We are a start-up in tele-operated surgery, and our surgeon's console already works. We now need the patient-side cart, a wheeled robot with three arms, in the hands of our first partner hospitals.

1. Two arms carry instruments with a bending wrist and gripping jaws. The third carries a bought endoscope, 10 mm by 320 mm. Each arm bears 1.5 kg at its tool, and jaws grip with 20 N at their tips.
2. Instrument ports are at most 12 mm across in the body wall. Each tool pivots about a fixed point there, even with the power off: at least 100° one way and 180° the other. Instruments work 200 mm past the port, the endoscope 100 mm.
3. The arms' height adjusts by 450 mm, and their common centre reaches 400 mm ahead of the base.
4. The base with its handle fits 950 by 1,350 mm. Lowered, the cart passes a 2.0 m high door. It weighs at most 650 kg.
5. It stands on a 10° slope with the arms in any position. One person drives it at up to 1 m/s on level floors, and can push it without power.
6. It runs on 230 V, 1,500 W, and for 30 minutes without mains.
7. After a stop or power failure the arms hold still. No single failure in the height drive may drop them. Staff can free the patient without tools.
8. Whatever touches the patient is sterile and electrically insulated from the cart. Instruments are reused after washing and steam at 134 °C.
9. We need 40 carts a year, at €120,000 each to build. We will change covers and instruments after the first cases, without paying for new tools.
10. The maker is a precision machine shop with two fitters for this work. No single tool may cost over €8,000.

**Design reasoning**

## Getting three arms over the table

The base front lies 738 mm ahead of the column, so the arms' centre must reach about 1.14 m out.

| Choice | Options | Decision |
|---|---|---|
| Carrying the arms | Three arms on the column; three carts; one beam with a hub | Beam and hub. On the column, each arm would need its own 1.14 m cantilever. Three carts need three ballasted bases. |
| Fixed pivot | Software; arc guide; parallelogram | Parallelogram. Software lets go without power. An arc of 500 mm radius needs 0.87 m of curved rail for 100°. |
| Parallelogram | Bars; steel bands | Bands. The linkage folds to 6°, where bars lie almost in line and lose their grip on the angle. |
| Set-up joints | Powered; moved by hand | By hand. The price aim rules out twelve more sets of motor, reducer and board. |

The hub sits 1,007 mm from the column and moves out 200 mm. It turns ±120°. Its three booms each carry a slide, a telescoping post and a fork, and the active arm hangs in the fork.

The beam is a 100 × 80 × 6 mm steel tube. About 125 kg hangs at the hub. Taken as one tube to the hub, it sags 1,226 N × 1,137³ / (3 × 210,000 × 1.96 million) = 1.5 mm. Aluminium of that section would sag three times as much.

## Keeping it upright

The floor limit caps the stance, so the base also gets ballast: five 15 kg plates behind the column and two of about 50 kg under the chassis. The beam's swing is limited to ±11°.

A 25 × 5 mm ball screw lifts the column through 500 mm on two profile rails. Two spring-applied clamps grip the rails themselves, so with the lift at rest they still hold if screw, gearing or motor brake fails.

## A pivot that needs no power

The yaw axis runs through the remote centre, 840 mm from the tilt axis. Links of 200 and 320 mm, tied by bands on equal pulleys, make the instrument rail turn about the same point. It lies inside the cannula, 26 mm short of its tip. Set screws push shoes against the bands, which tensions them to about 300 N and trims the centre.

Tilt, yaw, pitch, beam swing and hub share one 50 mm motor, its housing, encoder and board: 11 sets a cart, 440 a year. Reducers and cable tubes differ, and so do the swing's shaft and brake. The shafts are hollow for the harness.

## What each axis must do

Arm masses are estimates, to be weighed.

| Axis | Needs | Has |
|---|---|---|
| Lift | 190 kg: 1.9 kN | 7 kN; clamps 2 × 1.2 kN |
| Beam swing, held at 10° | 155 kg × 9.81 × 1.1 m × sin 10° = 290 Nm; about 340 Nm with all booms back and the hub turned 120° | brake 3.2 × 160 = 512 Nm; reducer rated 178 Nm |
| Beam reach at 10° | 125 kg × 9.81 × sin 10° = 213 N | 1,000 N |
| Hub, held at 10° | about 95 Nm, all booms back | brake 0.8 × 160 = 128 Nm; reducer rated 67 Nm |
| Boom swing, post turn | 35 kg × 9.81 × 0.5 m × sin 10° = 30 Nm | locks, 120 Nm |
| Boom slide at 10° | under 60 N | brake, 400 N |
| Telescope | 17.8 kg: 175 N | springs 2 × 87 N; brake 800 N |
| Tilt | arm 41 Nm + tool 15 Nm | 60 Nm |
| Yaw, pitch | 3 kg × 9.81 × 0.4 m, plus links: 15 Nm | 30 Nm; reducer rated 28 Nm |
| Insertion | 3 kg upright: 29 N | 60 N |
| Roll | 14.7 N × 24 mm = 0.35 Nm | 0.76 Nm |
| Wrist | 14.7 N × 24 mm = 0.35 Nm | 0.38 Nm |
| Jaws | 20 N × 13 mm = 0.26 Nm | 0.42 Nm |

The swing's 0.8 Nm sister brake would hold only 128 Nm, hence the larger one.

## The sterile border

Motors stay on the carriage. Sprung couplers drive discs in a single-use adapter, and these drive capstans in the instrument. Tungsten cables run down an 8 mm shaft to wrist and jaws. The instruments' cannula is 10 mm outside, the endoscope's 12 mm. Plastic heads insulate both from the arm, and sprung levers free them by hand.

## Made without hard tools

| Pieces | Material | Process and what it asks |
|---|---|---|
| Chassis, ballast | mild steel S235 | laser cut and drilled flat plate |
| Mast, column, booms | aluminium 6063-T6 | extruded; on mast and column, rail seats milled afterwards and left bare |
| Base shell, sleeve halves, boom covers | ABS | thermoformed over simple tools; draft and even wall |
| Beam covers, hub drum and nose, yaw covers | PA12 | powder printed, about 2 to 3 mm walls, no tool to change |
| Links, housings, rail | aluminium 6061-T6 | milled or turned; pilots locate the drives |
| Couplers, capstans, instrument chassis | stainless steel 303 | turned or milled |
| Jaws, wrist | stainless steel 420 | milled and turned |
| Wrist pins | stainless steel 304, cold drawn | turned with one head, then riveted |
| Instrument covers, latches | PPSU | milled; bears steam |

Injection moulds for the covers would break the tool limit, and every change would cost again. Motors, reducers, brakes, bearings, guides, wheels, battery and supply are bought.

## One trunk, three harnesses

A 9 mm trunk rises through the column and both hollow beam drives to a board in the hub. From there a 6 mm harness follows each boom, coils round the telescope's shaft and enters the arm, where thinner leads go on. Two ribbons roll in a duct along the instrument rail.

The stop button cuts the drive supply, and the brakes close by their springs. Set-up brakes open only while the arm's clutch button is held.

## Building and servicing it

Fitters start with chassis, wheels, lift and ballast, then add electrics, sleeve, beam and hub. Each boom with its arm is built on the bench and hung in the hub. The loaded hub, about 125 kg, is then raised under the beam as one unit. Shims ground to the measured gap keep the slewing rings' thrust out of the reducers. Link covers slide off with the arm assembled, which gives access to the bands.

## Check against the brief

The changes asked for below are not yet in the model that follows; all hold up its release.

| Need | Verdict |
|---|---|
| 1.5 kg at each tool | To be tested; tilt has 4 Nm to spare, the wrist 0.03 Nm before cable friction. That friction must be worked out first; if it takes more, the wrist needs stronger pins, so that the motors' cap can rise |
| 20 N grip | To be tested; 0.42 Nm / 13 mm = 32 N before further friction |
| Port 12 mm | Met: 10 mm for instruments; the endoscope's is 12 mm |
| Fixed pivot, 100° and 180° | Met: 120° and 200°, held by the linkage |
| Depth 200 and 100 mm | Met for the instruments: the jaws' tips reach 260 mm past the cannula. The endoscope reaches 123 mm, so the tool motors' brakes may take 23 mm at most; to be checked once they are chosen |
| Height travel 450 mm | Met: 500 mm |
| Centre 400 mm ahead | Met: 469 mm straight ahead, 447 mm at full swing |
| Base 950 × 1,350 mm | Met: 842 × 1,216 mm with handle; the base must grow for the wider wheels, but not past 950 mm |
| 2.0 m door | Met: 1,803 mm |
| 650 kg | To be weighed; planned at 510 kg, but the ballasted sum is about 586 kg, to which the wider base will add |
| 10° slope | Missed. Raised, with beam and booms to the low side, the load acts about 88 kg m / 586 kg + 0.78 m × tan 10° = 0.29 m off the middle, but the tipping line is 0.25 m out; nose down, about 85% of the weight rests on castors without brakes. All wheels must stand wider within the 950 mm, track and ballast to be worked out, and the castors need locks worked by a pedal outside the skirt; then to be tested in every arm position |
| 1 m/s; pushing | Speed met at the wheel: 570°/s × π / 180° × 0.1 m = 0.995 m/s; pushing to be tested |
| 230 V, 1,500 W, 30 min | 230 V and 1,500 W met: giving out its full 1,500 W, the supply would draw about 1,670 W, so its output is set to 1,300 W. At 90% efficiency that draws 1,300 W / 0.9 = 1,444 W, and the battery carries the peaks. To be tested: the battery lasts 960 Wh / 1,500 W = 38 min |
| Holding, no drop | Missed. Nothing closes the clamps if the screw or nut fails while the lift runs, and their margin of 1.3 is too little to catch a fall. Each must hold the 1.9 kN alone, and a sensor on the column must close them if it drops. Whether clamps that strong fit between the runner blocks, and how far the column falls before they grip, must be worked out; then to be tested |
| Freeing the patient | Met: instrument latches, cannula levers and wheel brake releases work by hand |
| Sterile, insulated, steam | To be tested |
| 40 a year, €120,000 | Not costed, and not shown that two fitters can keep up: a priced parts list and the hours a cart takes must be worked out. Hand-set joints, the shared drive and printed covers serve it |
| Changes without new tools; €8,000 a tool | Printed and milled pieces need none. Missed for the formed covers (base shell and skirt, sleeve halves, booms): a new shape needs a new forming tool. They must be printed in sections instead, unless the client agrees to pay for those tools, which I have yet to ask. Forming tools and extrusion dies not costed; each needs a price under the limit before it is ordered |

Weak spots I must still close:

- The swing motor's 60 Nm moves the beam only on floors within about 2° of level. At 10° even its peak of 150 Nm can't hold the beam once the brake opens, so the base needs a tilt sensor that keeps this brake shut on steeper floors.
- Held on a 10° slope, the swing and hub reducers carry more than their rated torque. Their static limits must be confirmed.
- Roll, wrist and jaws have no brakes, so after a stop only gear friction holds them. Their motors, 3 mm apart, need spring-applied brakes as slim as themselves, which lengthen the carriage and cost insertion depth; whether such brakes are sold must be checked.
- With the booms folded back the cart is about 950 mm wide over them. The hanging arms may add to that, so door width needs a trial.
- One chip on the carriage board is calculated to run far above its 125 °C limit. This must be solved before release, by leading its heat into the aluminium motor deck; the temperature it then reaches is to be worked out.
- At the tool motors' peak of 0.55 Nm the wrist pins would have a margin of only 1.2, so the carriage board caps the peak at 0.38 Nm, for a margin of about 1.2 × 0.55 / 0.38 = 1.7. That leaves the wrist only its 0.03 Nm to speed up a full load. The first riveted heads must be checked for cracks.
- Room at the band anchors is tight, and there are too many kinds of screw.

design.py (build123d, millimetres) builds the pieces and their assembly, and ends with product, the parts list, where each made piece names the folder of its shop programs. Its other words: bodies: what moves as one, the first standing still; joins: how the copies of a body hold; joints: a tree, each at 0 in the pose drawn; stops: copies that meet at the end of a range; couples: gears, screws, belts and cables; springs: their two ends; cables: drawn only; order: each copy with the way it comes from, and how far; show: about six seconds of the product at work; yearly: how many are made in a year; spec: the ratings, loads, sizes and flows of such a product; drives: what moves each axis; tools: tool points with their payload. Part 1 of 6:

FILE: design.py
"""Patient cart of a three-arm surgical robot: two instrument arms and an endoscope arm under a hub, beam and lifting column."""

import math
from collections import defaultdict, namedtuple
from contextlib import contextmanager
from functools import cache

from build123d import *


# Screws, class 12.9 and set with thread locker, by thread: pitch, clearance hole, cap head, key, counterbore
PITCH = {2: 0.4, 2.5: 0.45, 3: 0.5, 4: 0.7, 5: 0.8, 6: 1, 8: 1.25, 10: 1.5, 12: 1.75}
CLEAR = {2: 2.4, 2.5: 2.9, 3: 3.4, 4: 4.5, 5: 5.5, 6: 6.6, 8: 9, 10: 11, 12: 13.5}
HEAD = {2: 3.8, 2.5: 4.5, 3: 5.5, 4: 7, 5: 8.5, 6: 10, 8: 13, 10: 16, 12: 18}
KEY = {2: 1.5, 2.5: 2, 3: 2.5, 4: 3, 5: 4, 6: 5, 8: 6, 10: 8, 12: 10}
RECESS = {2: 4.4, 2.5: 5.2, 3: 6.2, 4: 7.8, 5: 9.5, 6: 11, 8: 14.5, 10: 17.5, 12: 20}
BEARINGS = {686: (6, 13, 5), 6801: (12, 21, 5), 6803: (17, 26, 5), 6805: (25, 37, 7)}
WASHER, DRUM_WASHER = (6.4, 18, 1.6), (2.7, 8, 0.8)
LEAD_IN = 0.5
PLAY = 0.04  # pilots and bonded seats, on the diameter
GRIP, SMALL_GRIP = 0.01, 0.006  # bearing rings, and those under 10 mm, on the diameter
SKIN = 3  # printed covers
SHEET_PLAY = 0.1  # at the faces and trimmed edges of formed covers
RAIL_SEAT, SEAT_ROOM = 1, 3  # the milled seats of profile rails and their blocks: depth, and spare width away from the datum edge
SHIM = 1  # each shim is ground to the gap that is measured at its place, within 0.01

# Base
SKIRT_Z, SHELL_Z, BEVEL_Z, DECK_Z, PAD_Z = 107, 145, 312, 350, 376
BASE_PLAN = [(135, -668, 40), (180, -738, 68), (388, -738, 90), (426, -100, 1500), (366, 425, 130)]  # right half: x, y, radius
PAD_PLAN = [(135, -485, 40), (135, -345, 60), (212, -190, 60), (212, 245, 50)]
SHELL_WALL, SHELL_DRAFT, BEVEL, SKIRT_FLANGE = 3, 9, 47, 38
SHELL_OPENING = (-108, 108), (-142, 185)
CHASSIS_Z, CHASSIS = 160, 20
FLOOR = CHASSIS_Z + CHASSIS
PILLARS = [(-140, -100), (140, -100), (-140, 150), (140, 150), (0, -430)]  # the last one only props the shell
SKIRT_POSTS = [(-394, -130), (394, -130), (0, -640), (0, 397)]
CASTOR_X, CASTOR_Y, CASTOR_D, CASTOR_TRAIL, CASTOR_HOLES, CASTOR_TURN = 265, -600, 125, 38, 30, 35
WHEEL_X, WHEEL_Y, WHEEL_D, WHEEL_W = 305, 230, 200, 50
WHEEL_MOTOR_HOLES, RELEASE_X, RELEASE_END = ((-140, -60), (-55, 55)), 70, 380
BALLAST_Y, BALLAST_SIZE, BALLAST_PLATES, BALLAST_BOLT = 280, (460, 210), 5, 60
KEEL_X, KEEL_Y, KEEL_GAP, KEEL_PLATES, KEEL_BOLTS = 345, (-470, 110), (160, -125), 2, ((-320, 320), (-440, -150, 80))
EARTH_POINT, PANEL_EARTH, BUSH_X, BUSH_D = (-60, 160), (0, -205), 200, 30
ELECTRICS = {  # centre, then length, width and height
    "Battery": ((-205, -300), (170, 260, 125)),
    "Power supply": ((205, -300), (127, 295, 62)),
    "Cart controller": ((0, -545), (200, 130, 55)),
    "Base servo drive": ((235, 20), (110, 160, 60)),
    "Safety unit": ((-235, 20), (110, 140, 90)),
}
EAR = 8  # from a unit's wall to its screws

# Column
COLUMN_W, COLUMN_D, COLUMN_R, COLUMN_WALL, COLUMN_Z, COLUMN_TOP = 140, 180, 15, 6, 545, 1807
COLUMN_BACK, COLUMN_PORTS = 10, ((-60, 60), (-55, 55))
MAST_IN, MAST_WALL, MAST_WEB, MAST_FRONT, MAST_TOP, MAST_PORTS = 78, 14, 16, -70, 1135, ((-90, 90), (-57, 128))
LIFT_RANGE = (-200, 300)
LIFT_RAIL_X, LIFT_RAIL_Z, LIFT_BLOCKS, LIFT_CLAMP = 27, 340, (50, 240), 145
GEARBOX, GEARBOX_PCD, PEDESTAL, SUPPORT_PCD, LIFT_NUT_PCD = 70, 76, 45, 56, 51
LIFT_SCREW_D, LIFT_LEAD, LIFT_NUT, COLUMN_FOOT = 25, 5, (40, 62, 10, 56), 16  # the nut's body, flange, flange thickness and length
SLEEVE_SEAM, SLEEVE_SPLIT, SLEEVE_BACK, SLEEVE_WALL, SLEEVE_LAP = 1065, -70, 203, 3, 8
SLEEVE_HALF, SLEEVE_WAIST, SLEEVE_TAPER = 173, 600, 50  # it narrows from the waist to the cap's top
SLEEVE_FRONT, SLEEVE_LEAN = -156, 2  # y of the face at its foot, degrees
CAP_TOP, COLLAR_TOP, CAP_SCREWS = 1156, 1230, ((-45, 45), (133,))
CAP_GROOVE = (12, 3, 1)  # above the seam, width, depth
BRACKET_Z, BRACKET = (590, 870), 6
TRIM_X, TRIM_Y, TRIM_TOP, TRIM_SCREWS = (178, 207), (-150, 130), 415, ((11,), (-70, 70))
PANEL_Z, PANEL_SIZE, PANEL_SCREWS = 730, (190, 580, 5), ((-66, 66), (-270, 270))
PANEL_STANDOFF, PANEL_COLLAR = 55, (20, 12)  # length; flange and spigot
HANDLE_Z, HANDLE_SPAN, HANDLE_W, HANDLE_KNEE, HANDLE_REACH, HANDLE_D = 215, 130, 260, 60, 260, 20
HANDLE_POST, HANDLE_SOCKET, HANDLE_BOLT = (32, 72), 44, 26
PANEL_PARTS = {"Stop button": (-35, 160), "Joystick": (35, 160), "Main switch": (0, -130), "Network socket": (-36, -205), "Mains inlet": (36, -205)}
HEAD_COLLAR_Z, HEAD_COLLAR_D = 1730, 224

# Beam: x forward from the column, z up from the tube's underside
BEAM_Z, BEAM_SWING, HUB_X, HUB_TURN, REACH = 1885, 6.7, 1007, -6.7, 200
BEAM_RANGE, HUB_RANGE = (-11, 11), (-120, 120)
SWING_STOP_R, SWING_STOP, SWING_OVERRUN, HEAD_PLATE_D = 92, 10, 0.5, 218
TUBE_W, TUBE_H, TUBE_WALL, TUBE_X = 100, 80, 6, (-90, 845)
FOOT_D, FOOT, FOOT_BOLTS, SKIRT_SCREWS = 200, 24, ((-70, 70), (-28, 28)), ((-60, 60), (-61, 61))
REACH_RAIL_X, REACH_RAIL_Z, REACH_BLOCKS, SIDE_PLATE, SIDE_BOLTS = 400, 28, (460, 600), 15, tuple(range(864, 945, 20))
CYLINDER_X, CYLINDER_SCREWS, CYLINDER, PISTON_X, ROD_EYE = (130, 560), (160, 300), 40, (320, 340), 875
SLEW_PLATE, SLEW_GAP, NOSE_X = 50, 4, 850
GAP_X, COVER_SEAM, NOSE_TIP, SHROUD_X = (345, 418), 797, 1176, (325, 640)
HEAD_PLAN = [(128, -124, 100), (128, 124, 100), (-205, 124, 120), (-205, -124, 120)]
DOME_ROWS = [(3.4, 0), (40, 1), (68, 10), (87, 32), (96, 66)]  # z, inset
TOP_SCREWS = {"dome": (-50, 20), "root": (200, 270), "shroud": (380, 600)}
SIDE_SCREWS = {"middle": (690, 770), "nose": (825,)}
COVER_Z, HEAD_SKIRT_Z = -8, -103
BEAM_SECTION = (106, 106, 104, 118)  # half width at the shoulder and below, z of shoulder and crown
NOSE_ROWS = [(1000, BEAM_SECTION), (1090, (106, 104, 101, 117)), (NOSE_TIP, (103, 88, 91, 115))]

# Hub: x forward, z up from the booms' underside
BOOM_Z, PIVOT_R = 1740, 165
HUB_PLATE_Z, HUB_PLATE, HUB_BOTTOM, PAN_TOP, HUB_SEAM, WING_R = 115, 20, -10, 17, 64, 62
HUB_FRONT, HUB_FACE, HUB_FLANK = 170, 106, (78, 172)
BEZEL, SCREEN = (196, 176, -4, 130), (138, 116, 18, 114)  # width above and below, lower and upper edge
DRUM_D, DRUM_PCD, NOSE_SCREWS = 192, 180, ((-55, 55), (6, 123))
BEZEL_HOOKS, DISPLAY = ((-80, 80), (44, 100)), (105.5, 67.2)  # the module has the 4.3 inch standard size
HOOK = (24, 2, 0.5)  # width, thickness and barb
HUB_BOARD_HOLES, ARM_SOCKET_R, DISPLAY_SOCKET_X = ((-45, 45), (-32, 32)), 30, 42

# Boom: x outward from its pivot
BOOM_W, BOOM_H, BOOM_TOP, BOOM_X, BOOM_END, BOOM_STEP = 130, 80, 113, (75, 660), 688, 20
BOOM_NOTCHES, BOOM_NOTCH = ((95, 150), (550, 612)), (8, 4)  # in both lower edges; depth and height
BOOM_FLOOR, BOOM_WALL, BOOM_COVER_WALL, END_POCKET = 12, 5, 3, (6, 55, 34)  # the pockets in the end: y of both walls, and the floor
ROOT_BOLTS, END_SCREWS, BOOM_COVER_SCREWS = ((88, 124), (-42, 42)), ((646,), (-35, 35)), (106, 655)
SLIDE_X, SLOT_W, NECK, BUMPER = (250, 500), 54, (130, 50), 10
SLIDE_RAIL_X, SLIDE_RAIL_Y, CLAMP_X, SLIDER_PLATE = 185, 42.5, 66, (200, 118, 10)
REEL_X, REEL_Y, REEL_D, ROPE_R = 66, 30, 56, 38
FLANGE, COLLAR = (240, 112, -25), (156, 108, -68)  # length, width, lower face

# Post and fork
POST_D, POST_END, INNER_D, BAND_Z, NECK_D, FORK_Z, TELESCOPE = 94, -343, 86, -369, 102, -480, 300
GUIDE_D, GUIDE_Z, GUIDE_PCD, SPLINE_D, SPLINE_Z, SPLINE_NUT = 68, (-273, -10), 59, 30, (-352, 103), (50, 80, 10)
SPLINE_COLLAR, POST_BRAKE, TURN_STOP, INNER_SEAT = 6, 28, 5, 82.6
HARNESS_D, HARNESS_AT, COIL_R, COIL_EXIT, WIRE_ANGLE = 6, (37.5, 165), 30, 35, -15  # its way down the post by radius and angle; the slant of its hole in the foot
SENSOR, SENSOR_NOSE, SLIDE_SENSOR = (30, 22, 30), (29, 9), (-92, -48)  # draw-wire sensors: case, reach and height of the outlet
PIVOT_Z, FOOT_PIN_Z, FOOT_PIN, FOOT_GRIP = -371, -326, (10, 45), 0.04  # the cross pin, and the foot's shrink fit on the spline shaft
FORK_R, FORK_GAP, CHEEK, CHEEK_CAP, HOOD_R, HOOD_EDGE, HOOD_TOP = 75, 104, 12, 14, 58, 24, 62
CHEEK_SCREW_R, CHEEK_SCREW_ANGLES, CHEEK_CAP_PCD = 66.5, (29, 53, 127, 151), 96
IDLER_JOURNAL = (-8, -0.7)  # its end, and its shoulder, which stays clear of the bearing

# Hand-set pivots: a crossed-roller bearing of the RU66 size over a claw lock; z down from the inner ring's top
PIVOT_BORE, PIVOT_SPLIT, PIVOT_D, PIVOT_H, PIVOT_INNER_PCD, PIVOT_OUTER_PCD = 35, 58, 95, 15, 45, 83
LOCK_D, LOCK_PCD, LOCK_Z, SPIGOT_D, SPIGOT_FLAT, PIVOT_SEAT, PIVOT_POST_PCD = 70, 58, (-47, -17), 24, 10.5, -54, 52
HARNESS_BORE, STOP_R, STOP_PIN = 16, 54, 8
TURN_STOP_R = PIVOT_OUTER_PCD / 2  # on the bolt circle, clear of the raceway

# Joint drives: z out of the output flange
Reducer = namedtuple("Reducer", "name ratio nose_d nose flange_d flange output_d pcd bore screw flange_pcd flange_screw extra")  # extra: length of back wall and brake
SMALL = Reducer("Small", 100, 48, 18, 70, 8, 40, 30, 18, 4, 62, 3, 0)
LARGE = Reducer("Large", 160, 70, 32, 90, 10, 58, 44, 22, 5, 80, 4, 0)
HEAVY = Reducer("Swing", 160, 88, 38, 116, 14, 80, 64, 22, 8, 102, 6, 10)
REGISTER_D, REGISTER, REGISTER_PLAY, ENCODER_PILOT = 56, 2, 0.02, 32  # the spigots that centre motor, reducer and encoder on each other
MOTOR_D, MOTOR_L, TIE_PCD, STATOR_D, STATOR_Z = 70, 22, 62, 50, (-21.5, -6.5)  # z from the reducer's back
CABLE_TUBE, TUBE_SEAT, PULLEY_BUSH = (11, 10), -4, (7, 6)  # outside and bore; where it starts; bore and length
SHAFT_D, SHAFT_BORE, SHAFT_END_D, SHAFT_FLAT, ROTOR_SEAT, WAVE = 17, 12, 16, 7.2, 20, (2.5, 12)
SHIELD_RIM, BRAKE_Z, ENCODER_Z, STEADY_Z, BOARD_Z, BRAKE_PCD, LEAD_R = 4, -28, -37, -41, -42, 43, 21
ENCODER_BORE, ENCODER_FLOOR = 12.6, -40
BRAKE_HUB_D, SWING_BRAKE_D, RING_D, RING_Z, SHAFT_TAIL = 26, 71, (26, 19), (-39.7, -36.7), -38
BOARD_T, JOINT_BOARD_D, JOINT_BOARD_BORE, LEAD_ANGLE = 1.6, 68, 13, 30
BUS_SOCKET_R, BRAKE_SOCKET, ENCODER_SOCKET, OUTLET_SOCKET = 27, (-19, -15.5), (-21.5, 8.5), (-16, -7.5)
MOTOR_SOCKET_Y = -0.4  # midway between the bridge's outer legs
Slew = namedtuple("Slew", "name bore split d h inner_pcd outer_pcd count outer_angles screw reducer")  # the angles repeat in each quarter
HUB_RING = Slew("Slew", 80, 118, 165, 22, 97, 148, 8, (22.5, 67.5), 6, LARGE)  # the RU124 size
SWING_RING = Slew("Swing", 90, 142, 210, 25, 112, 187, 12, (10, 28, 62, 80), 8, HEAVY)  # the RU148 size

# Active arm: x along the yaw axis from the tilt axis; sideways sizes are those of the right arm
BARREL_R, BARREL_BORE, BARREL_FRONT, YAW_D, YAW_X = 56, 98, 76, 88, 160
LID, LID_PCD, SOCKET_D, SOCKET_X = 8, 105, 80, 62
CENTRE_X, UPPER, FORE, FORE_SLOPE = 840, 200, 320, 7  # remote centre, the parallelogram's sides, and its base line against the yaw axis
PITCH_X, PITCH_Z = CENTRE_X - FORE * math.cos(math.radians(FORE_SLOPE)), FORE * math.sin(math.radians(FORE_SLOPE))
SPINE_H, SPINE_FLANGE, SPINE_WEB, LAP_X, LAP_W = 36, 26, 21, (385, 437), (-86, -68, -54)
LAP_SCREWS, LAP_DOWELS, PITCH_ARM_BACK = ((397, 425), (-9, 9)), (391, 431), -82
CLUTCH_AT, CLUTCH_D, CLUTCH_WALL = (280, -33, -36), 12, 4
YAW_LINK_ROWS = [(161, -42, 42, -42, 42, 2), (215, -54, 30, -40, 40, 2.4), (275, -69, 6, -36, 38, 2.8), (335, -85, -27, -31, 42, 3.2),
                 (395, -95, -47, -30, 53, 4), (455, -96, -48.5, -26, 69, 4.2), (515, -96, -49, -8, 80, 4.2)]  # x, y0, y1, z0, z1, fullness
YAW_COVER_SCREWS, YAW_COVER_SPLIT = [(235, -36), (345, -63)], ((335, 3), (480, PITCH_Z))
PITCH_D, PITCH_W, PITCH_CAP, PITCH_OUTPUT, PITCH_CAP_PCD = 82, (-96, -46), 17, -35, 76  # wide enough for reducer, motor, brake and board
UPPER_R, UPPER_W, FORE_R, FORE_W, LINK_COVER = 34, (-45, -13), (34, 28), (-12, 23), 2.5
UPPER_SLOT = (48, -29.5, 17, 3.2, 1.5)  # across the link's front wall: x, z, length, width, depth
PULLEY_W = (11, 10)  # at the elbow and at the rail
COVER_START = 5  # from a link's fixed pulley to its cover
LINK_WALL, LINK_FLOOR, UPPER_POSTS, FORE_POSTS = 3.5, 4, (90, 145), (145, 205, 265)
UPPER_PULLEY, FORE_PULLEY, BAND_W, BAND_T, UPPER_BAND, FORE_BAND = 56, 48, 6.35, 0.5, -33, -6.2
UPPER_SET, FORE_SET, SHOE = 8, 11, (7, 3, 1.5)  # how far a shoe pushes its run in; its diameter, height and socket
ANCHOR = (10, 4.2, 5)  # the lugs that are welded into a band: length, depth and width
ELBOW_SEATS, WRIST_SEATS = (-24, 2), (3, 23)  # outer faces of each bearing pair
PIN_D, PIN_SHOULDER, PIN_BORE, PIN_FLATS, PIN_TENON, PIN_FLANGE, PIN_PCD, PULLEY_PCD = 25, 28.5, 9, 22, 3, (48, 5.5), 37, 17
LUG_W, LUG_SCREWS, LUG_DOWELS = (24, 36), (-30, -10, 10, 30), (-20, 20)

# Instrument rail: z along the tool from the remote centre, x forward from the tool's axis
LUG_X = -96
LUG_Z = math.sqrt(UPPER**2 - LUG_X**2)
RAIL_W, RAIL_X, RAIL_Z, RAIL_COVER, RAIL_COVER_SCREWS = 48, (-66, -36.5), (64, 512), 2.5, ((-20.8, 20.8), (138, 506))
OIL_HOLE_D, OIL_HOLE_Z = 3, 400
RAIL_FLOOR, RAIL_ROOM, RAIL_SLIT, TOOL_GUIDE_Y, TOOL_GUIDE_Z, FEED_X, FEED_Y, FEED_LEAD = -58, 21.5, (152, 468), -11, 150, -48, 6.5, 2
FEED_MOTOR_Z, FEED_MOTOR_SCREWS, FEED_END_Z, FEED_END_SCREW = (84, 142), (102, 128), 482, 495
SLIDER_X, SLIDER_Z, EAR_Y, EAR_SCREWS, INSERTION = (-41, -38), 452, 27.25, (435, 447), 280
BOX_W, BOX_X, BOX_Z, DECK, BOX_R = 60, (-28, 14), (374, 504), (428, 450), 5
CAPSTAN_R, CAPSTAN_ANGLES, TOOL_MOTOR_D, TOOL_MOTOR_Z, TOOL_MOTOR_PCD = 19.5, (90, 151, 209, 270), 16, (392, 438), 12
BOX_SCREWS, DOWELS, CARRIAGE_BOARD_HOLES, CARRIAGE_BOARD_Z = ((-21.5,), (-23.5, 23.5)), ((-11.5,), (-25.5, 25.5)), ((6,), (-22, 22)), 380

# Two high-flex ribbons of 0.635 pitch, 8 cores (5.1 wide) and 10 cores (6.4 wide), roll together in a duct beside the feed screw
RIBBON, RIBBON_HOLE, RIBBON_WAY, RIBBON_Z, DECK_WAY = 0.6, 5.5, 7, 441, (-12.5, 25)  # thickness; the way for the narrow one, and for both; where they cross the slider, and drop through the deck
DUCT_SHEET, DUCT_Y, DUCT_ROOF, DUCT_Z, DUCT_SCREWS = 0.5, (6, 14.5, 17.2), -41.9, (150, 472), ((9.5,), (156, 311, 466))  # y of its foot's edge, its wall and its roof's edge
CLAMP_Z, CLAMP_BACK, LOOP_Z = (431, 455), -47.2, 457  # the loop's bend is there with the carriage up, and goes down by half the stroke

# Couplers, z from their motor's face, and sterile adapter; the tongues lie off centre, so that each fits one way only
COUPLER_D, COUPLER_Z, COUPLER_FLOAT, DRIVE_PIN_Z, COUPLER_SPRING_Z = 7.5, (2.2, 12), 1.8, 4.5, (6, 11)
TONGUE_Y, TONGUE, DISC_D, DISC_FLANGE = (-0.5, 2), 1.6, 11, (15, 3.2, 4.3)  # the flange's diameter, and its faces above the deck
ADAPTER, ADAPTER_LID, GROOVE_R, CLIP_X, CLIP_Z = 6, 1.5, 7.75, (-2, 6), 436
SHIELD_X, SHIELD_TOP = (-30, -28.3), 480  # the adapter's wall behind the instrument; it leaves the drape 4 of room to the rail's cover

# Instrument
CHASSIS_LOW = DECK[1] + ADAPTER
TOOL_BEARING_Z, CHASSIS_TOP, BRIDGE_Z, COVER_WALL, COVER_CORNER = 460.5, 466.5, (486.5, 494), 2, 4.2
SOLE_SCREWS, DRAINS, BRIDGE_LEGS, COVER_SCREW_Z = ((-21.5, 8), (-24, 24)), ((-10,), (-18.5, 18.5)), (-6, 5, 21), 479  # the legs' inner faces: x of the rear and the front ones, and y
LATCH_X, LATCH_Z, LATCH_PIVOT, LATCH_PIN, LATCH_BARB, LATCH_PAD, LATCH_SPRING_AT = (-14, -4), DECK[1], (32, 470), (2, 16), 1, (22, 1.6), 16  # the pad's length and travel
CAPSTAN_ROOT, CAPSTAN_GROOVE, CONE, CONE_ANGLE, DRUM_FLANGE, DRUM_GROOVE = 4.5, 3, 1.5, 60, 10, (2.5, 4.5)  # the drum's groove is counted from its cone
Spindle = namedtuple("Spindle", "groove anchor cone top runs")  # z of the capstan's groove, its cable hole and its cone, of the drum's top, and of the loop's two runs
TOOL_SPINDLE, ROLL_SPINDLE = Spindle(483.5, 486, 493, 498.5, (484.75, 496.25)), Spindle(466, 466.5, 471.5, 493.5, (468.5, 474.5))
IDLER_D, IDLER_W, IDLER_R, IDLER_PIN, IDLER_BUSH, IDLER_BLOCK, IDLER_SCREWS = 7.5, 2.4, 6.4, (2, 6), 3.5, (28, 477, 482.5), (19, (28, 95, 320))
TOOL_D, SCOPE_D, SCOPE_L, HUB_D, HUB_DRUM, HUB_Z, TUBE_Z = 8, 10, 320, 12, 9.5, (414, 476.5), (28, 451)
FLUSH_D, LANCE_D, CAMERA_SOCKET_AT, CAMERA_SOCKET_D = 7, 1.6, (0, -CAPSTAN_R), 9

# Wrist; a sheave's diameter is that of its cable's middle
WRIST_Z, JAW_Z, JAW_L, SHEAVE_ROW, SEPTUM_Z, CLEVIS_SPIGOT = 18, 7, 13, 4.75, (48, 51), (7.3, 6)
GUIDE_PIN_Z, YOKE_PIN_Z = WRIST_Z + SHEAVE_ROW, WRIST_Z - SHEAVE_ROW
WRIST_PIN, JAW_PIN, RIVET_L, RIVET_HEAD, YOKE_PIN_HEAD, WRIST_PLAY = 2.5, 2, 7.4, 0.3, (2.8, 0.45), 0.05
SHEAVE_D, GUIDE_SHEAVE_D, SHEAVE_W, SHEAVE_Y, WRIST_TONGUE, ROPE = 5, 3.4, 0.9, (1.58, 2.5), (4.5, 2.2), 0.5
JAW_DRUM, JAW_GROOVE, NIPPLE = 5, (1.5, 2.1), (1.2, 1.5)

# Cannula: the remote centre lies in its tube, in the patient's body wall
MOUNT_Z, MOUNT_SCREW_Y, MOUNT_W, CANNULA_Z, CANNULA_WALL = (68, 82), 19.5, 26, (-26, 76), 0.75
MOUNT_DOWEL_Y, CUFF, CANNULA_TIP = 8, 1.5, (6, 0.3, 0.15)  # the tip's taper by length and depth, and its inner chamfer
PORT_NECK, PORT_COLLAR, PORT_Z, SEAL_Z = 17.9, 22, (65, 90), (86, 92)
SHELF_Z, LEVER_AT, LEVER_OPEN, LEVER_WEDGE, POST_X, LEVER_SPRING_X = 75, (24, 54), 20, 5, (19.5, 26), 22.8  # the lever's pivot by radius and angle; degrees

# The pose: the boom pivot's place round the hub, then each joint's setting; fold is the parallelogram's angle
Pose = namedtuple("Pose", "hand pivot swing slide turn tilt yaw fold depth")
ARMS = {
    "left": Pose(-1, -90, 5.5, 362, 8, 31, -29, 44, 12),
    "middle": Pose(1, 180, 6.5, 398, 1, 45, -2, 16, 133),
    "right": Pose(1, 90, -20, 354, -24, 38, 43, 16, 12),
}
TILT_RANGE, YAW_RANGE, FOLD_RANGE, TURN_RANGE = (27, 70), (-100, 100), (6, 126), (-120, 120)
SWING, SWING_MIDDLE = 45, {"left": -23, "middle": 0, "right": 23}  # each way from the middle
TURN_MIDDLE = {"left": 90, "middle": 180, "right": -90}  # the fork against its boom

# Profile rails: width, height, block width, length and overall height, block holes along and across, threads, hole pitch, length, depth of the block's threads
Guide = namedtuple("Guide", "w h block_w block_l top along across block_screw screw pitch length thread")
LIFT_GUIDE = Guide(23, 22, 48, 84, 36, 35, 35, 6, 6, 60, 790, 9)
REACH_GUIDE = Guide(20, 17.5, 44, 76, 30, 36, 32, 5, 5, 60, 440, 7.5)
SLIDE_GUIDE = Guide(15, 15, 34, 80, 24, 34, 26, 4, 4, 60, 410, 6)
TOOL_GUIDE = Guide(9, 6.5, 20, 40, 10, 16, 15, 3, 3, 100, 330, 3)  # only the holes that take a screw, every fifth, are drawn

ADD, CUT, KEEP = Mode.ADD, Mode.SUBTRACT, Mode.INTERSECT
HERE, FLIP = Location(), Rot(180, 0, 0)
BELOW, ABOVE = (Align.CENTER, Align.CENTER, Align.MAX), (Align.CENTER, Align.CENTER, Align.MIN)
# A screw's seat, by the way that its head faces
FACING = {"+z": HERE, "-z": FLIP, "+x": Rot(0, 90, 0), "-x": Rot(0, -90, 0), "+y": Rot(-90, 0, 0), "-y": Rot(90, 0, 0)}


# ---------------------------------------------------------------- patterns and features

def polar(r, angle):
    return r * math.cos(math.radians(angle)), r * math.sin(math.radians(angle))


def spot(x, y, z, facing="+z"):
    return Pos(x, y, z) * FACING[facing]


def around(pcd, angles, z=0, facing="+z"):
    return [spot(*polar(pcd / 2, a), z, facing) for a in angles]


def ring(pcd, count, z=0, facing="+z", start=0):
    return around(pcd, [start + k * 360 / count for k in range(count)], z, facing)


def grid(xs, ys, z=0, facing="+z"):
    return [spot(x, y, z, facing) for x in xs for y in ys]


def both(v):
    return -v, v


def deeper(spots, depth):
    return [s * Pos(0, 0, -depth) for s in spots]


def within(frame, spots):
    return [frame * s for s in spots]


def mirrored(half):
    """A plan that is symmetric about x = 0, from its right half."""
    return [*half, *((-x, *rest) for x, *rest in reversed(half))]


def outline(corners, inset=0):
    """A sketch through anticlockwise corners (x, y[, radius]), drawn inset further in."""
    points, radii = [], []
    for before, corner, after in zip([corners[-1], *corners], corners, [*corners[1:], corners[0]]):
        p = Vector(corner[:2])
        a, b = (p - Vector(before[:2])).normalized(), (Vector(after[:2]) - p).normalized()
        points.append(p + Vector(-a.Y - b.Y, a.X + b.X) * (inset / (1 + a.dot(b))))
        radii.append(corner[2] - inset * math.copysign(1, a.cross(b).Z) if len(corner) > 2 and corner[2] else 0)
    with BuildSketch() as sketch:
        Polygon(*points, align=None)
        for point, radius in zip(points, radii):
            if radius > 0:
                fillet(sketch.vertices().sort_by_distance(point)[0], radius)
    return sketch.sketch


def oblong(xs, ys, r=0, inset=0):
    (x0, x1), (y0, y1) = sorted(xs), sorted(ys)
    return outline([(x0, y0, r), (x1, y0, r), (x1, y1, r), (x0, y1, r)], inset)


def link_outline(r0, r1, length):
    """Two circles and their tangents."""
    lean = 90 - math.degrees(math.asin((r0 - r1) / length))
    (ax, ay), (bx, by) = polar(r0, lean), polar(r1, lean)
    with BuildSketch() as sketch:
        with BuildLine():
            ThreePointArc((ax, ay), (-r0, 0), (ax, -ay))
            Line((ax, -ay), (length + bx, -by))
            ThreePointArc((length + bx, -by), (length + r1, 0), (length + bx, by))
            Line((length + bx, by), (ax, ay))
        make_face()
    return sketch.sketch


def prism(sketch, z0, z1, mode=ADD, plane=Plane.XY):
    extrude(plane.offset(z0) * sketch, z1 - z0, dir=plane.z_dir, mode=mode)


def block(xs, ys, zs, r=0, mode=ADD, plane=Plane.XY):
    prism(oblong(xs, ys, r), *sorted(zs), mode, plane)


def disc(d, z0, z1, x=0, y=0, mode=ADD):
    with Locations((x, y, min(z0, z1))):
        Cylinder(d / 2, abs(z1 - z0), align=ABOVE, mode=mode)


def turned(*corners, x=0, mode=ADD):
    """Revolves corners (diameter, z[, chamfer]) about an upright axis at x."""
    plain, points = [Vector(x + c[0] / 2, c[1]) for c in corners], []
    for k, (corner, p) in enumerate(zip(corners, plain)):
        ends = (plain[k - 1], plain[(k + 1) % len(plain)])
        points += [p + (q - p).normalized() * corner[2] for q in ends] if len(corner) > 2 else [p]
    with BuildSketch(Plane.XZ) as section:
        Polygon(*points, align=None)
    revolve(section.sketch, Axis((x, 0, 0), (0, 0, 1)), mode=mode)


def tube(d, bore, z0, z1, edge=0):
    extra = (edge,) if edge else ()
    turned((bore, z0, *extra), (d, z0, *extra), (d, z1, *extra), (bore, z1, *extra))


def drilled(spots, d, depth, mode=CUT):
    with Locations(*spots):
        Cylinder(d / 2, depth, align=BELOW, mode=mode)


def bosses(spots, d, depth):
    drilled(spots, d, depth, ADD)


def tap_drill(m):
    return round(m - PITCH[m] + 0.001, 2 if m < 3 else 1)


def tapped(spots, m, depth):
    """A blind thread, drilled three pitches deeper."""
    drilled(spots, m, depth)
    drilled(spots, tap_drill(m), depth + 3 * PITCH[m])


def screw_holes(seats, m, grip, recess=0):
    drilled(seats, CLEAR[m], grip)
    if recess:
        drilled(deeper(seats, -recess), RECESS[m], recess)


def countersunk(seats, m, grip, sunk=0):
    """For ISO 10642 heads."""
    drilled(seats, CLEAR[m], grip)
    with Locations(*deeper(seats, -sunk)):
        Cone(m / 2, 1.12 * m + sunk, 0.62 * m + sunk, align=BELOW, mode=CUT)


def flat_bore(d, flat, z0, z1):
    """A bore with one flat, for a shaft that carries torque."""
    with BuildSketch() as hole:
        Circle(d / 2)
        add(oblong((flat, d), both(d)), mode=CUT)
    prism(hole.sketch, z0, z1, CUT)


def level(part, z, axis=Axis.Z):
    """The outer edges of the faces that lie at z."""
    return [e for f in part.faces().filter_by(axis).filter_by_position(axis, z - 0.01, z + 0.01) for e in f.outer_wire().edges()]


def other_hand(piece, plane=Plane.XZ):
    with BuildPart() as other:
        mirror(piece, plane)
    return other.part


def threads(spots, m, depth):
    return [{"male": False, "d": m, "pitch": PITCH[m], "from": tuple(a.position), "to": tuple(b.position)} for a, b in zip(spots, deeper(spots, depth))]


def flowing(rows, wall=0, past=0):
    """A smooth solid along x through rows (x, y0, y1, z0, z1, fullness); with wall, the room inside it."""
    sections = []
    for k, (x, y0, y1, z0, z1, n) in enumerate(rows):
        x += past * ((k == len(rows) - 1) - (k == 0))
        bulge = lambda v: math.copysign(abs(v) ** (2 / n), v)
        points = [Vector(x, (y0 + y1) / 2 + ((y1 - y0) / 2 - wall) * bulge(c), (z0 + z1) / 2 + ((z1 - z0) / 2 - wall) * bulge(s))
                  for c, s in (polar(1, 11.25 + 22.5 * i) for i in range(16))]
        sections.append(Wire([Edge.make_spline(points, periodic=True, parameters=list(range(17)))]))
    return Solid.make_loft(sections)


# ---------------------------------------------------------------- standard parts

def socket(key, top, depth):
    with BuildSketch() as hexagon:
        RegularPolygon(key / 2, 6, major_radius=False)
    prism(hexagon.sketch, top - depth, top, CUT)


def make_cap_screw(m, length):
    with BuildPart() as screw:
        turned((0, -length), (m, -length, 0.12 * m), (m, 0), (HEAD[m], 0), (HEAD[m], m, 0.1 * m), (0, m))
        socket(KEY[m], m, 0.55 * m)
    return screw.part


def make_button_screw(m, length):
    d, high = {2.5: (4.7, 1.5), 3: (5.7, 1.65), 4: (7.6, 2.2), 5: (9.5, 2.75), 6: (10.5, 3.3)}[m]
    with BuildPart() as screw:
        turned((0, -length), (m, -length, 0.12 * m), (m, 0), (d, 0), (d, 0.15 * high), (0.9 * d, 0.45 * high), (0.55 * d, high), (0, high))
        socket(0.62 * m, high, 0.6 * high)
    return screw.part


def make_countersunk_screw(m, length):
    with BuildPart() as screw:
        turned((0, -length), (m, -length, 0.1 * m), (m, -0.62 * m), (2.24 * m, 0), (0, 0))
        socket(0.62 * m, 0, 0.4 * m)
    return screw.part


def make_set_screw(m, length):
    with BuildPart() as screw:
        turned((0, -length), (m, -length, 0.12 * m), (m, 0, 0.1 * m), (0, 0))
        socket(m / 2, 0, 0.4 * m)
    return screw.part


def make_tapping_screw(d, length):
    with BuildPart() as screw:
        turned((0, -length), (0.2 * d, -length), (d, 0.8 * d - length), (d, 0), (1.9 * d, 0), (1.9 * d, 0.48 * d), (1.24 * d, 0.83 * d), (0, 0.83 * d))
        for xs, ys in ((both(0.45 * d), both(0.1 * d)), (both(0.1 * d), both(0.45 * d))):
            block(xs, ys, (0.4 * d, d), mode=CUT)
    return screw.part


def make_dowel(d, length):
    with BuildPart() as pin:
        turned((0, 0), (d, 0, 0.1 * d), (d, length, 0.1 * d), (0, length))
    return pin.part


def make_spring_pin(d, length):
    """ISO 8751, as it sits, wound tighter, in a drilled hole of size d."""
    with BuildPart() as pin:
        disc(d + 0.02, 0, length)
        disc(0.75 * d, 0, length, mode=CUT)
    return pin.part


def make_standoff(m, length):
    """Hexagon spacer; its stud points down from z = 0."""
    with BuildPart() as post:
        with BuildSketch():
            RegularPolygon(0.85 * m, 6, major_radius=False)
        extrude(amount=length)
        disc(m, -2 * m, 0)
        drilled([Pos(0, 0, length)], m, 3 * m)
    return post.part


def make_inner_ring(code):
    bore, d, width = BEARINGS[code]
    with BuildPart() as race:
        tube(bore + 0.32 * (d - bore), bore, 0, width)
    return race.part


def make_outer_ring(code):
    bore, d, width = BEARINGS[code]
    lip, land = bore + 0.32 * (d - bore) + 0.1, d - 0.32 * (d - bore)
    with BuildPart() as race:
        turned((lip, 0.3), (land, 0.3), (land, 0), (d, 0), (d, width), (land, width), (land, width - 0.3), (lip, width - 0.3))
    return race.part


def rail_seats(g):
    """Screws of a profile rail that lies along x from 0, on z = 0."""
    count = int((g.length - 20) // g.pitch) + 1
    return [Pos((g.length - (count - 1) * g.pitch) / 2 + k * g.pitch, 0, g.h - g.screw - 0.5) for k in range(count)]


def rail_taps(g):
    return deeper(rail_seats(g), g.h - g.screw - 0.5)


def block_taps(g):
    return grid(both(g.along / 2), both(g.across / 2), g.top)


def rail_section(g, play=0):
    """With a raceway down each flank."""
    w, waist = g.w / 2, 0.4 * g.w
    return outline(mirrored([(w, 0), (w, 0.45 * g.h), (waist, 0.55 * g.h), (waist, 0.7 * g.h), (w, 0.8 * g.h), (w, g.h)]), -play)


def profile_rail(g):
    with BuildPart() as rail:
        prism(rail_section(g), 0, g.length, plane=Plane.YZ)
        screw_holes(rail_seats(g), g.screw, g.h, g.screw + 0.5)
    return rail.part


def rail_block(g, length=None, taps=None):
    with BuildPart() as runner:
        block(both((length or g.block_l) / 2), both(g.block_w / 2), (0.2 * g.top, g.top))
        prism(rail_section(g, 0.03), -g.block_l, g.block_l, CUT, Plane.YZ)
        drilled(taps or block_taps(g), g.block_screw, g.thread)
    return runner.part


# ---------------------------------------------------------------- joint drive

def output_taps(r):
    return ring(r.pcd, 6, start=30)


def output_thread(r):
    return max(10, 1.5 * r.screw)


def tie_spots(z, facing="-z"):
    return ring(TIE_PCD, 6, z, facing, 30)


def brake_spots(z):
    return ring(BRAKE_PCD, 3, z, "-z", 60)


def case_spots(r, z, facing="+z"):
    return ring(r.flange_pcd, 12 if r is HEAVY else 6, z, facing, 15 if r is HEAVY else 0)


def case_seats(r):
    return case_spots(r, -r.nose - r.flange, "-z")


def reducer_case(r):
    """Circular spline, with the output bearing's outer race and the motor's register."""
    back, room = -r.nose - r.flange, r.output_d + 0.1
    floor = back + REGISTER + 0.2
    wall = [(room, floor + r.extra), (ROTOR_SEAT, floor + r.extra), (ROTOR_SEAT, floor)] if r.extra else [(room, floor)]
    with BuildPart() as case:
        turned(*wall, (REGISTER_D, floor), (REGISTER_D, back, 0.3), (r.flange_d, back), (r.flange_d, -r.nose), (r.nose_d - PLAY, -r.nose), (r.nose_d - PLAY, -1, LEAD_IN),
               (room, -1), (room, -5), (room + 3, -5), (room + 3, -9), (room, -9))
        drilled(tie_spots(back), CLEAR[3] if r is SMALL else 3, 10)
        if r is not SMALL:
            screw_holes(case_seats(r), r.flange_screw, r.flange)
    return case.part


def reducer_output(r):
    """Output flange and flexspline cup, bored for the cable tube."""
    rim, seat = WAVE[0] + r.extra - r.nose - r.flange, CABLE_TUBE[0] + REGISTER_PLAY
    with BuildPart() as cup:
        turned((r.bore, 0), (r.output_d, 0), (r.output_d, -5.05), (r.output_d + 2.9, -5.05), (r.output_d + 2.9, -8.95), (r.output_d, -8.95),
               (r.output_d, rim), (r.output_d - 1.4, rim), (r.output_d - 1.4, -13), (seat, -13, LEAD_IN), (seat, TUBE_SEAT), (CABLE_TUBE[1], TUBE_SEAT),
               (CABLE_TUBE[1] + 1, TUBE_SEAT + 0.8), (r.bore, TUBE_SEAT + 0.8))
        drilled(output_taps(r), r.screw, output_thread(r))
    return cup.part


def wave_generator(r):
    zs = [z + r.extra - r.nose - r.flange for z in WAVE]
    with BuildPart() as plug:
        disc(r.output_d - 1.5, *zs)
        flat_bore(SHAFT_END_D, SHAFT_FLAT + PLAY / 2, *zs)
    return plug.part


def make_motor_housing():
    bearing, pilot, floor = BEARINGS[6803][1] - GRIP, REGISTER_D - REGISTER_PLAY, REGISTER + 0.2 - MOTOR_L
    with BuildPart() as housing:
        turned((23.5, REGISTER), (pilot, REGISTER, 0.3), (pilot, 0), (MOTOR_D - PLAY, 0, LEAD_IN), (MOTOR_D - PLAY, -MOTOR_L, LEAD_IN), (REGISTER_D, -MOTOR_L, 0.3), (REGISTER_D, floor),
               (STATOR_D + PLAY, floor, LEAD_IN), (STATOR_D + PLAY, STATOR_Z[1]), (STATOR_D - 4, STATOR_Z[1]), (STATOR_D - 4, -6), (bearing, -6, 0.3), (bearing, -1), (23.5, -1))
        screw_holes(tie_spots(0, "+z"), 3, MOTOR_L)
    return housing.part


def cable_tube(r):
    """Turns with the output: it brings the joint's angle back to the encoder, and keeps the harness off the rotor's shaft."""
    with BuildPart() as liner:
        tube(*CABLE_TUBE, BOARD_Z - BOARD_T - r.extra - r.nose - r.flange, TUBE_SEAT)
    return liner.part


def make_end_shield():
    bearing, rim, pilot, lip = BEARINGS[6803][1] - GRIP, -MOTOR_L - SHIELD_RIM, REGISTER_D - REGISTER_PLAY, BRAKE_Z - 1.2
    with BuildPart() as shield:
        turned((bearing, -MOTOR_L, 0.3), (STATOR_D + 1, -MOTOR_L), (STATOR_D + 1, REGISTER - MOTOR_L), (pilot, REGISTER - MOTOR_L, 0.3), (pilot, -MOTOR_L),
               (MOTOR_D - PLAY, -MOTOR_L, LEAD_IN), (MOTOR_D - PLAY, rim, LEAD_IN), (STATOR_D + 4, rim), (STATOR_D + 4, lip), (STATOR_D + PLAY, lip, 0.3), (STATOR_D + PLAY, BRAKE_Z),
               (23.5, BRAKE_Z), (23.5, BRAKE_Z + 1), (bearing, BRAKE_Z + 1))
        screw_holes(tie_spots(rim), 3, SHIELD_RIM)
        drilled(brake_spots(BRAKE_Z), 2.5, 6)
        drilled(around(2 * LEAD_R, [LEAD_ANGLE], -MOTOR_L), 3.5, 6)  # motor leads
    return shield.part


def make_rotor_shaft(extra=0):
    seat, end = SHAFT_D + GRIP, SHAFT_END_D - PLAY
    (neck, tip), tail = (z + extra for z in WAVE), SHAFT_TAIL - extra
    with BuildPart() as shaft:
        turned((SHAFT_BORE, tip, 0.3), (end, tip, 0.3), (end, neck), (seat, neck, 0.3), (seat, -6), (ROTOR_SEAT - PLAY, -6, 0.3), (ROTOR_SEAT - PLAY, -MOTOR_L, 0.3),
               (seat, -MOTOR_L), (seat, BRAKE_Z - 1, 0.3), (end, BRAKE_Z - 1), (end, tail, 0.3), (SHAFT_BORE, tail, 0.3))
        for zs in ((neck, tip), (tail, BRAKE_Z - 1)):
            block((SHAFT_FLAT, SHAFT_D), both(SHAFT_D), zs, mode=CUT)
    return shaft.part


def make_stator():
    with BuildPart() as stator:
        tube(STATOR_D, 30, *STATOR_Z)
    return stator.part


def make_rotor():
    with BuildPart() as magnets:
        tube(29, ROTOR_SEAT, STATOR_Z[0] + 1, STATOR_Z[1] - 1)
    return magnets.part


def stack_holes(z0, z1):
    """For the three screws, and for the motor's leads."""
    screw_holes(brake_spots(z0), 2.5, z1 - z0)
    drilled(around(2 * LEAD_R, [LEAD_ANGLE], z1), 4, z1 - z0)


def shaft_ring(z0, z1, d):
    with BuildPart() as hub:
        disc(d, z0, z1)
        flat_bore(SHAFT_END_D, SHAFT_FLAT + PLAY / 2, z0, z1)
    return hub.part


def make_brake(d=STATOR_D, extra=0):
    back, bore = ENCODER_Z - extra, BRAKE_HUB_D + 1
    with BuildPart() as body:
        tube(STATOR_D, bore, back, BRAKE_Z)
        tube(d, bore, back, BRAKE_Z - 1.5)
        disc(ENCODER_PILOT, back, back + 1, mode=CUT)
        stack_holes(back, BRAKE_Z)
    return body.part


def make_brake_hub(extra=0):
    return shaft_ring(RING_Z[1] - extra, BRAKE_Z - 1, BRAKE_HUB_D)


def make_encoder():
    """Two heads in its floor read the rotor's ring and the output's."""
    room, pilot = RING_D[0] + 1, ENCODER_PILOT - PLAY
    with BuildPart() as body:
        turned((ENCODER_BORE, STEADY_Z), (STATOR_D, STEADY_Z), (STATOR_D, ENCODER_Z), (pilot, ENCODER_Z), (pilot, ENCODER_Z + 0.8), (room, ENCODER_Z + 0.8), (room, ENCODER_FLOOR), (ENCODER_BORE, ENCODER_FLOOR))
        stack_holes(STEADY_Z, ENCODER_Z)
    return body.part


def make_tube_steady():
    """Plain bearing that centres the cable tube's free end, and with it the output ring, in the encoder; the tube's bond cures with it in place."""
    bore, hub = CABLE_TUBE[0] + 0.03, ENCODER_BORE - GRIP
    with BuildPart() as steady:
        turned((bore, BOARD_Z), (STATOR_D, BOARD_Z), (STATOR_D, STEADY_Z), (hub, STEADY_Z), (hub, ENCODER_FLOOR), (bore, ENCODER_FLOOR, 0.3))
        stack_holes(BOARD_Z, STEADY_Z)
    return steady.part


def make_encoder_ring():
    with BuildPart() as cup:
        add(shaft_ring(*RING_Z, RING_D[0]))
        disc(RING_D[1] + 1, RING_Z[0], SHAFT_TAIL, mode=CUT)
    return cup.part


def make_output_ring():
    with BuildPart() as magnet:
        tube(RING_D[1], CABLE_TUBE[0] + REGISTER_PLAY, RING_Z[0], SHAFT_TAIL - 0.3)
    return magnet.part


def make_joint_board():
    """Its parts face away from the motor."""
    with BuildPart() as board:
        tube(JOINT_BOARD_D, JOINT_BOARD_BORE, 0, BOARD_T)
        drilled(ring(BRAKE_PCD, 3, BOARD_T, start=60), 2.7, BOARD_T)
        drilled(around(2 * LEAD_R, [-LEAD_ANGLE], BOARD_T), 3.5, BOARD_T)  # motor leads
    return board.part


def slew_inner_taps(s):
    return ring(s.inner_pcd, s.count)


def slew_outer_seats(s):
    return around(s.outer_pcd, [a + quarter for quarter in range(0, 360, 90) for a in s.outer_angles], -s.screw - 3)


def slew_inner_ring(s):
    with BuildPart() as race:
        turned((s.bore, 0), (s.split, 0), (s.split, -8), (s.split + 8, -12), (s.split, -16), (s.split, -s.h), (s.bore, -s.h))
        drilled(slew_inner_taps(s), s.screw, 16)
    return race.part


SWING_STOP_PLACE = Pos(0, -SWING_STOP_R, -22)


def slew_outer_ring(s):
    bore = s.split + 0.1
    with BuildPart() as race:
        turned((bore, -2), (s.d, -2), (s.d, -s.h), (bore, -s.h), (bore, -16), (bore + 8, -12), (bore, -8))
        screw_holes(slew_outer_seats(s), s.screw, s.h, s.screw + 1)
        if s is SWING_RING:
            drilled([SWING_STOP_PLACE * FLIP], SWING_STOP - 0.02, s.h)
    return race.part

def slew_seat(s):
    """Seats for the slewing bearing and its reducer, in a plate under z = -SLEW_GAP."""
    back, relief, seat, r = -SLEW_GAP - SLEW_PLATE, -s.h - 1, s.d + PLAY, s.reducer
    turned((0, -SLEW_GAP), (seat + 2, -SLEW_GAP), (seat, -SLEW_GAP - 1), (seat, -s.h), (s.split + 6, -s.h), (s.split + 6, relief),
           (r.nose_d, relief), (r.nose_d, -r.nose), (r.flange_d + 2, -r.nose), (r.flange_d + 2, back), (0, back), mode=CUT)
    tapped(deeper(slew_outer_seats(s), s.h - s.screw - 3), s.screw, 2.5 * s.screw)
    drilled(case_spots(r, relief), r.flange_screw, r.nose + relief)


def slew_grips(s):
    """Under the heads of the screws into the slewing bearing's inner ring, and of those into the reducer's output."""
    return (15, 14) if s is SWING_RING else (13, 12)


def slew_output_seats(s):
    return [deeper(taps, -grip) for taps, grip in zip((slew_inner_taps(s), output_taps(s.reducer)), slew_grips(s))]


def slew_output_holes(s, thickness):
    for seats, m, grip in zip(slew_output_seats(s), (s.screw, s.reducer.screw), slew_grips(s)):
        screw_holes(seats, m, grip, thickness - grip)
    disc(s.reducer.bore, 0, thickness, mode=CUT)
    disc(s.reducer.output_d + 1, 0, SHIM, mode=CUT)


def output_shim(r):
    """Brings the reducer's output up to a plate that lies on the slewing ring, so that the screws put no thrust into the reducer's bearing."""
    with BuildPart() as shim:
        tube(r.output_d, r.bore, 0, SHIM)
        screw_holes(deeper(output_taps(r), -SHIM), r.screw, SHIM)
    return shim.part


# ---------------------------------------------------------------- active arm; links lie along x, with z sideways

BARREL_SIDE = FORK_GAP / 2 - 1


def lid_seats():
    return ring(LID_PCD, 4, BARREL_SIDE - 3.2, start=45)


def socket_seats():
    """Radial screws from the tilt housing into the yaw housing's spigot: the short pair and the long one."""
    x = (SOCKET_X + BARREL_FRONT) / 2
    return [spot(x, YAW_D / 2, 0, "+y"), spot(x, -YAW_D / 2, 0, "-y")], [spot(x, 0, BARREL_SIDE), spot(x, 0, -BARREL_SIDE, "-z")]


def make_tilt_housing():
    side, wall = BARREL_SIDE, LARGE.nose - FORK_GAP / 2
    with BuildPart() as housing:
        with BuildSketch(Plane.XY.offset(-side)) as profile:
            Circle(BARREL_R)
            Rectangle(BARREL_FRONT, YAW_D, align=(Align.MIN, Align.CENTER))
            fillet(profile.vertices().filter_by_position(Axis.X, 1, BARREL_R - 1), 14)
        extrude(amount=2 * side)
        disc(2 * BARREL_R + 1, side - LID, side, mode=CUT)
        turned((0, side - LID), (BARREL_BORE + 1, side - LID), (BARREL_BORE, side - LID - LEAD_IN), (BARREL_BORE, wall), (LARGE.nose_d, wall),
               (LARGE.nose_d, wall - 10), (BARREL_BORE, wall - 10), (BARREL_BORE, -side), (0, -side), mode=CUT)
        drilled(case_spots(LARGE, wall), LARGE.flange_screw, 10)
        tapped(deeper(lid_seats(), LID - 3.2), 3, 7)
        drilled([spot(BARREL_FRONT, 0, 0, "+x")], SOCKET_D, BARREL_FRONT - SOCKET_X)
        drilled([spot(SOCKET_X, 0, 0, "+x")], 30, 18)  # harness to the yaw drive
        block((-BARREL_R - 10, -16), both(6.5), (8, BARREL_R), 6.4, CUT, Plane.XZ)  # harness from the post
        for seats, grip in zip(socket_seats(), (5, 12)):
            countersunk(seats, 4, grip)
    return housing.part


def make_tilt_lid():
    side, bearing = BARREL_SIDE, BEARINGS[6805][1] - GRIP
    with BuildPart() as lid:
        turned((bearing, side, LEAD_IN), (2 * BARREL_R, side, LEAD_IN), (2 * BARREL_R, side - LID), (BARREL_BORE - PLAY, side - LID), (BARREL_BORE - PLAY, side - LID - 2, LEAD_IN),
               (bearing - 3, side - LID - 2), (bearing - 3, side - 7), (bearing, side - 7))
        screw_holes(lid_seats(), 3, LID - 3.2)
        drilled(deeper(lid_seats(), -3.2), 9, 3.2)
    return lid.part


def make_yaw_housing():
    """z is the yaw axis, from the reducer's output face."""
    back, shoulder = SOCKET_X - YAW_X, BARREL_FRONT - YAW_X
    with BuildPart() as housing:
        turned((SMALL.nose_d, -1), (YAW_D, -1, 2), (YAW_D, shoulder, LEAD_IN), (SOCKET_D - PLAY, shoulder), (SOCKET_D - PLAY, back + 0.2, LEAD_IN), (MOTOR_D + 0.2, back + 0.2, LEAD_IN),
               (MOTOR_D + 0.2, -SMALL.nose), (SMALL.nose_d, -SMALL.nose, LEAD_IN))
        drilled(tie_spots(-1, "+z"), 3, SMALL.nose - 1)
        drilled([Rot(0, 0, a) * spot(SOCKET_D / 2, 0, (back + shoulder) / 2, "+x") for a in (0, 90, 180, 270)], 4, 6)
    return housing.part


ON_YAW = spot(YAW_X, 0, 0, "+x") * Rot(0, 0, 90)


def lap_seats():
    return [spot(x, LAP_W[0] + 6, z, "-y") for x in LAP_SCREWS[0] for z in LAP_SCREWS[1]]


def spine_seats():
    return deeper(within(ON_YAW, output_taps(SMALL)), -SPINE_FLANGE)


def yaw_cover_taps(way):
    return [spot(x, y, way * SPINE_H / 2, "+z" if way > 0 else "-z") for x, y in YAW_COVER_SCREWS]


def make_yaw_spine():
    """The dog-leg that carries the pitch drive beside the tool's plane."""
    inner = YAW_X + SPINE_FLANGE
    with BuildPart() as spine:
        prism(outline([(YAW_X, SPINE_WEB), (YAW_X, -34), (215, -47), (LAP_X[0] - 17, LAP_W[0], 40), (LAP_X[1], LAP_W[0], 3), (LAP_X[1], LAP_W[1]), (LAP_X[0] - 7, LAP_W[1], 6.5),
                       (LAP_X[0] - 12, -49, 4), (300, -SPINE_WEB, 40), (inner, -SPINE_WEB, 4.2), (inner, SPINE_WEB, 2)]), -SPINE_H / 2, SPINE_H / 2)
        bosses([ON_YAW], SMALL.bore - PLAY, 2.5)
        drilled([spot(inner, 0, 0, "+x")], SHAFT_BORE, SPINE_FLANGE + 3)
        screw_holes(spine_seats(), 4, SPINE_FLANGE)
        screw_holes(lap_seats(), 5, 12, 6)
        drilled([spot(x, LAP_W[0], 0, "-y") for x in LAP_DOWELS], 4 + GRIP, LAP_W[1] - LAP_W[0])
        for way in both(1):
            tapped(yaw_cover_taps(way), 3, 9)
    return spine.part


def yaw_cover(way):
    """The upper (1) or lower (-1) shell of the right yaw link."""
    with BuildPart() as posts:
        bosses(deeper(yaw_cover_taps(way), -40), 10, 40)
        add(flowing(YAW_LINK_ROWS, 1), mode=KEEP)
    with BuildPart() as shell:
        add(flowing(YAW_LINK_ROWS))
        add(flowing(YAW_LINK_ROWS, LINK_COVER, 1), mode=CUT)
        add(posts.part)
        (x0, z0), (x1, z1) = YAW_COVER_SPLIT
        seam = [(0, z0), (x0, z0), (x1, z1), (CENTRE_X, z1)]
        waste = [*((x, z + 0.2 * way) for x, z in seam), (CENTRE_X, -way * FORE), (0, -way * FORE)]
        prism(outline(waste[::-way]), -FORE, FORE, CUT, Plane.XZ)
        drilled([spot(PITCH_X, 0, PITCH_Z, "+y")], PITCH_D + 1, 120)
        screw_holes(deeper(yaw_cover_taps(way), -4), 3, 4, 40)
        if way < 0:  # seat of the clutch button
            bosses([spot(*CLUTCH_AT, "-z")], CLUTCH_D + 9, CLUTCH_WALL)
            drilled(deeper([spot(*CLUTCH_AT, "-z")], CLUTCH_WALL), CLUTCH_D + 7, CLUTCH_WALL)
            drilled(deeper([spot(*CLUTCH_AT, "-z")], -2), CLUTCH_D + 7, 2)
            drilled([spot(*CLUTCH_AT, "-z")], CLUTCH_D + 0.3, CLUTCH_WALL)
    return shell.part


@cache
def make_yaw_cover_upper():
    return yaw_cover(1)


@cache
def make_yaw_cover_lower():
    return yaw_cover(-1)


def make_left_yaw_cover_upper():
    return other_hand(make_yaw_cover_upper())


def make_left_yaw_cover_lower():
    return other_hand(make_yaw_cover_lower())
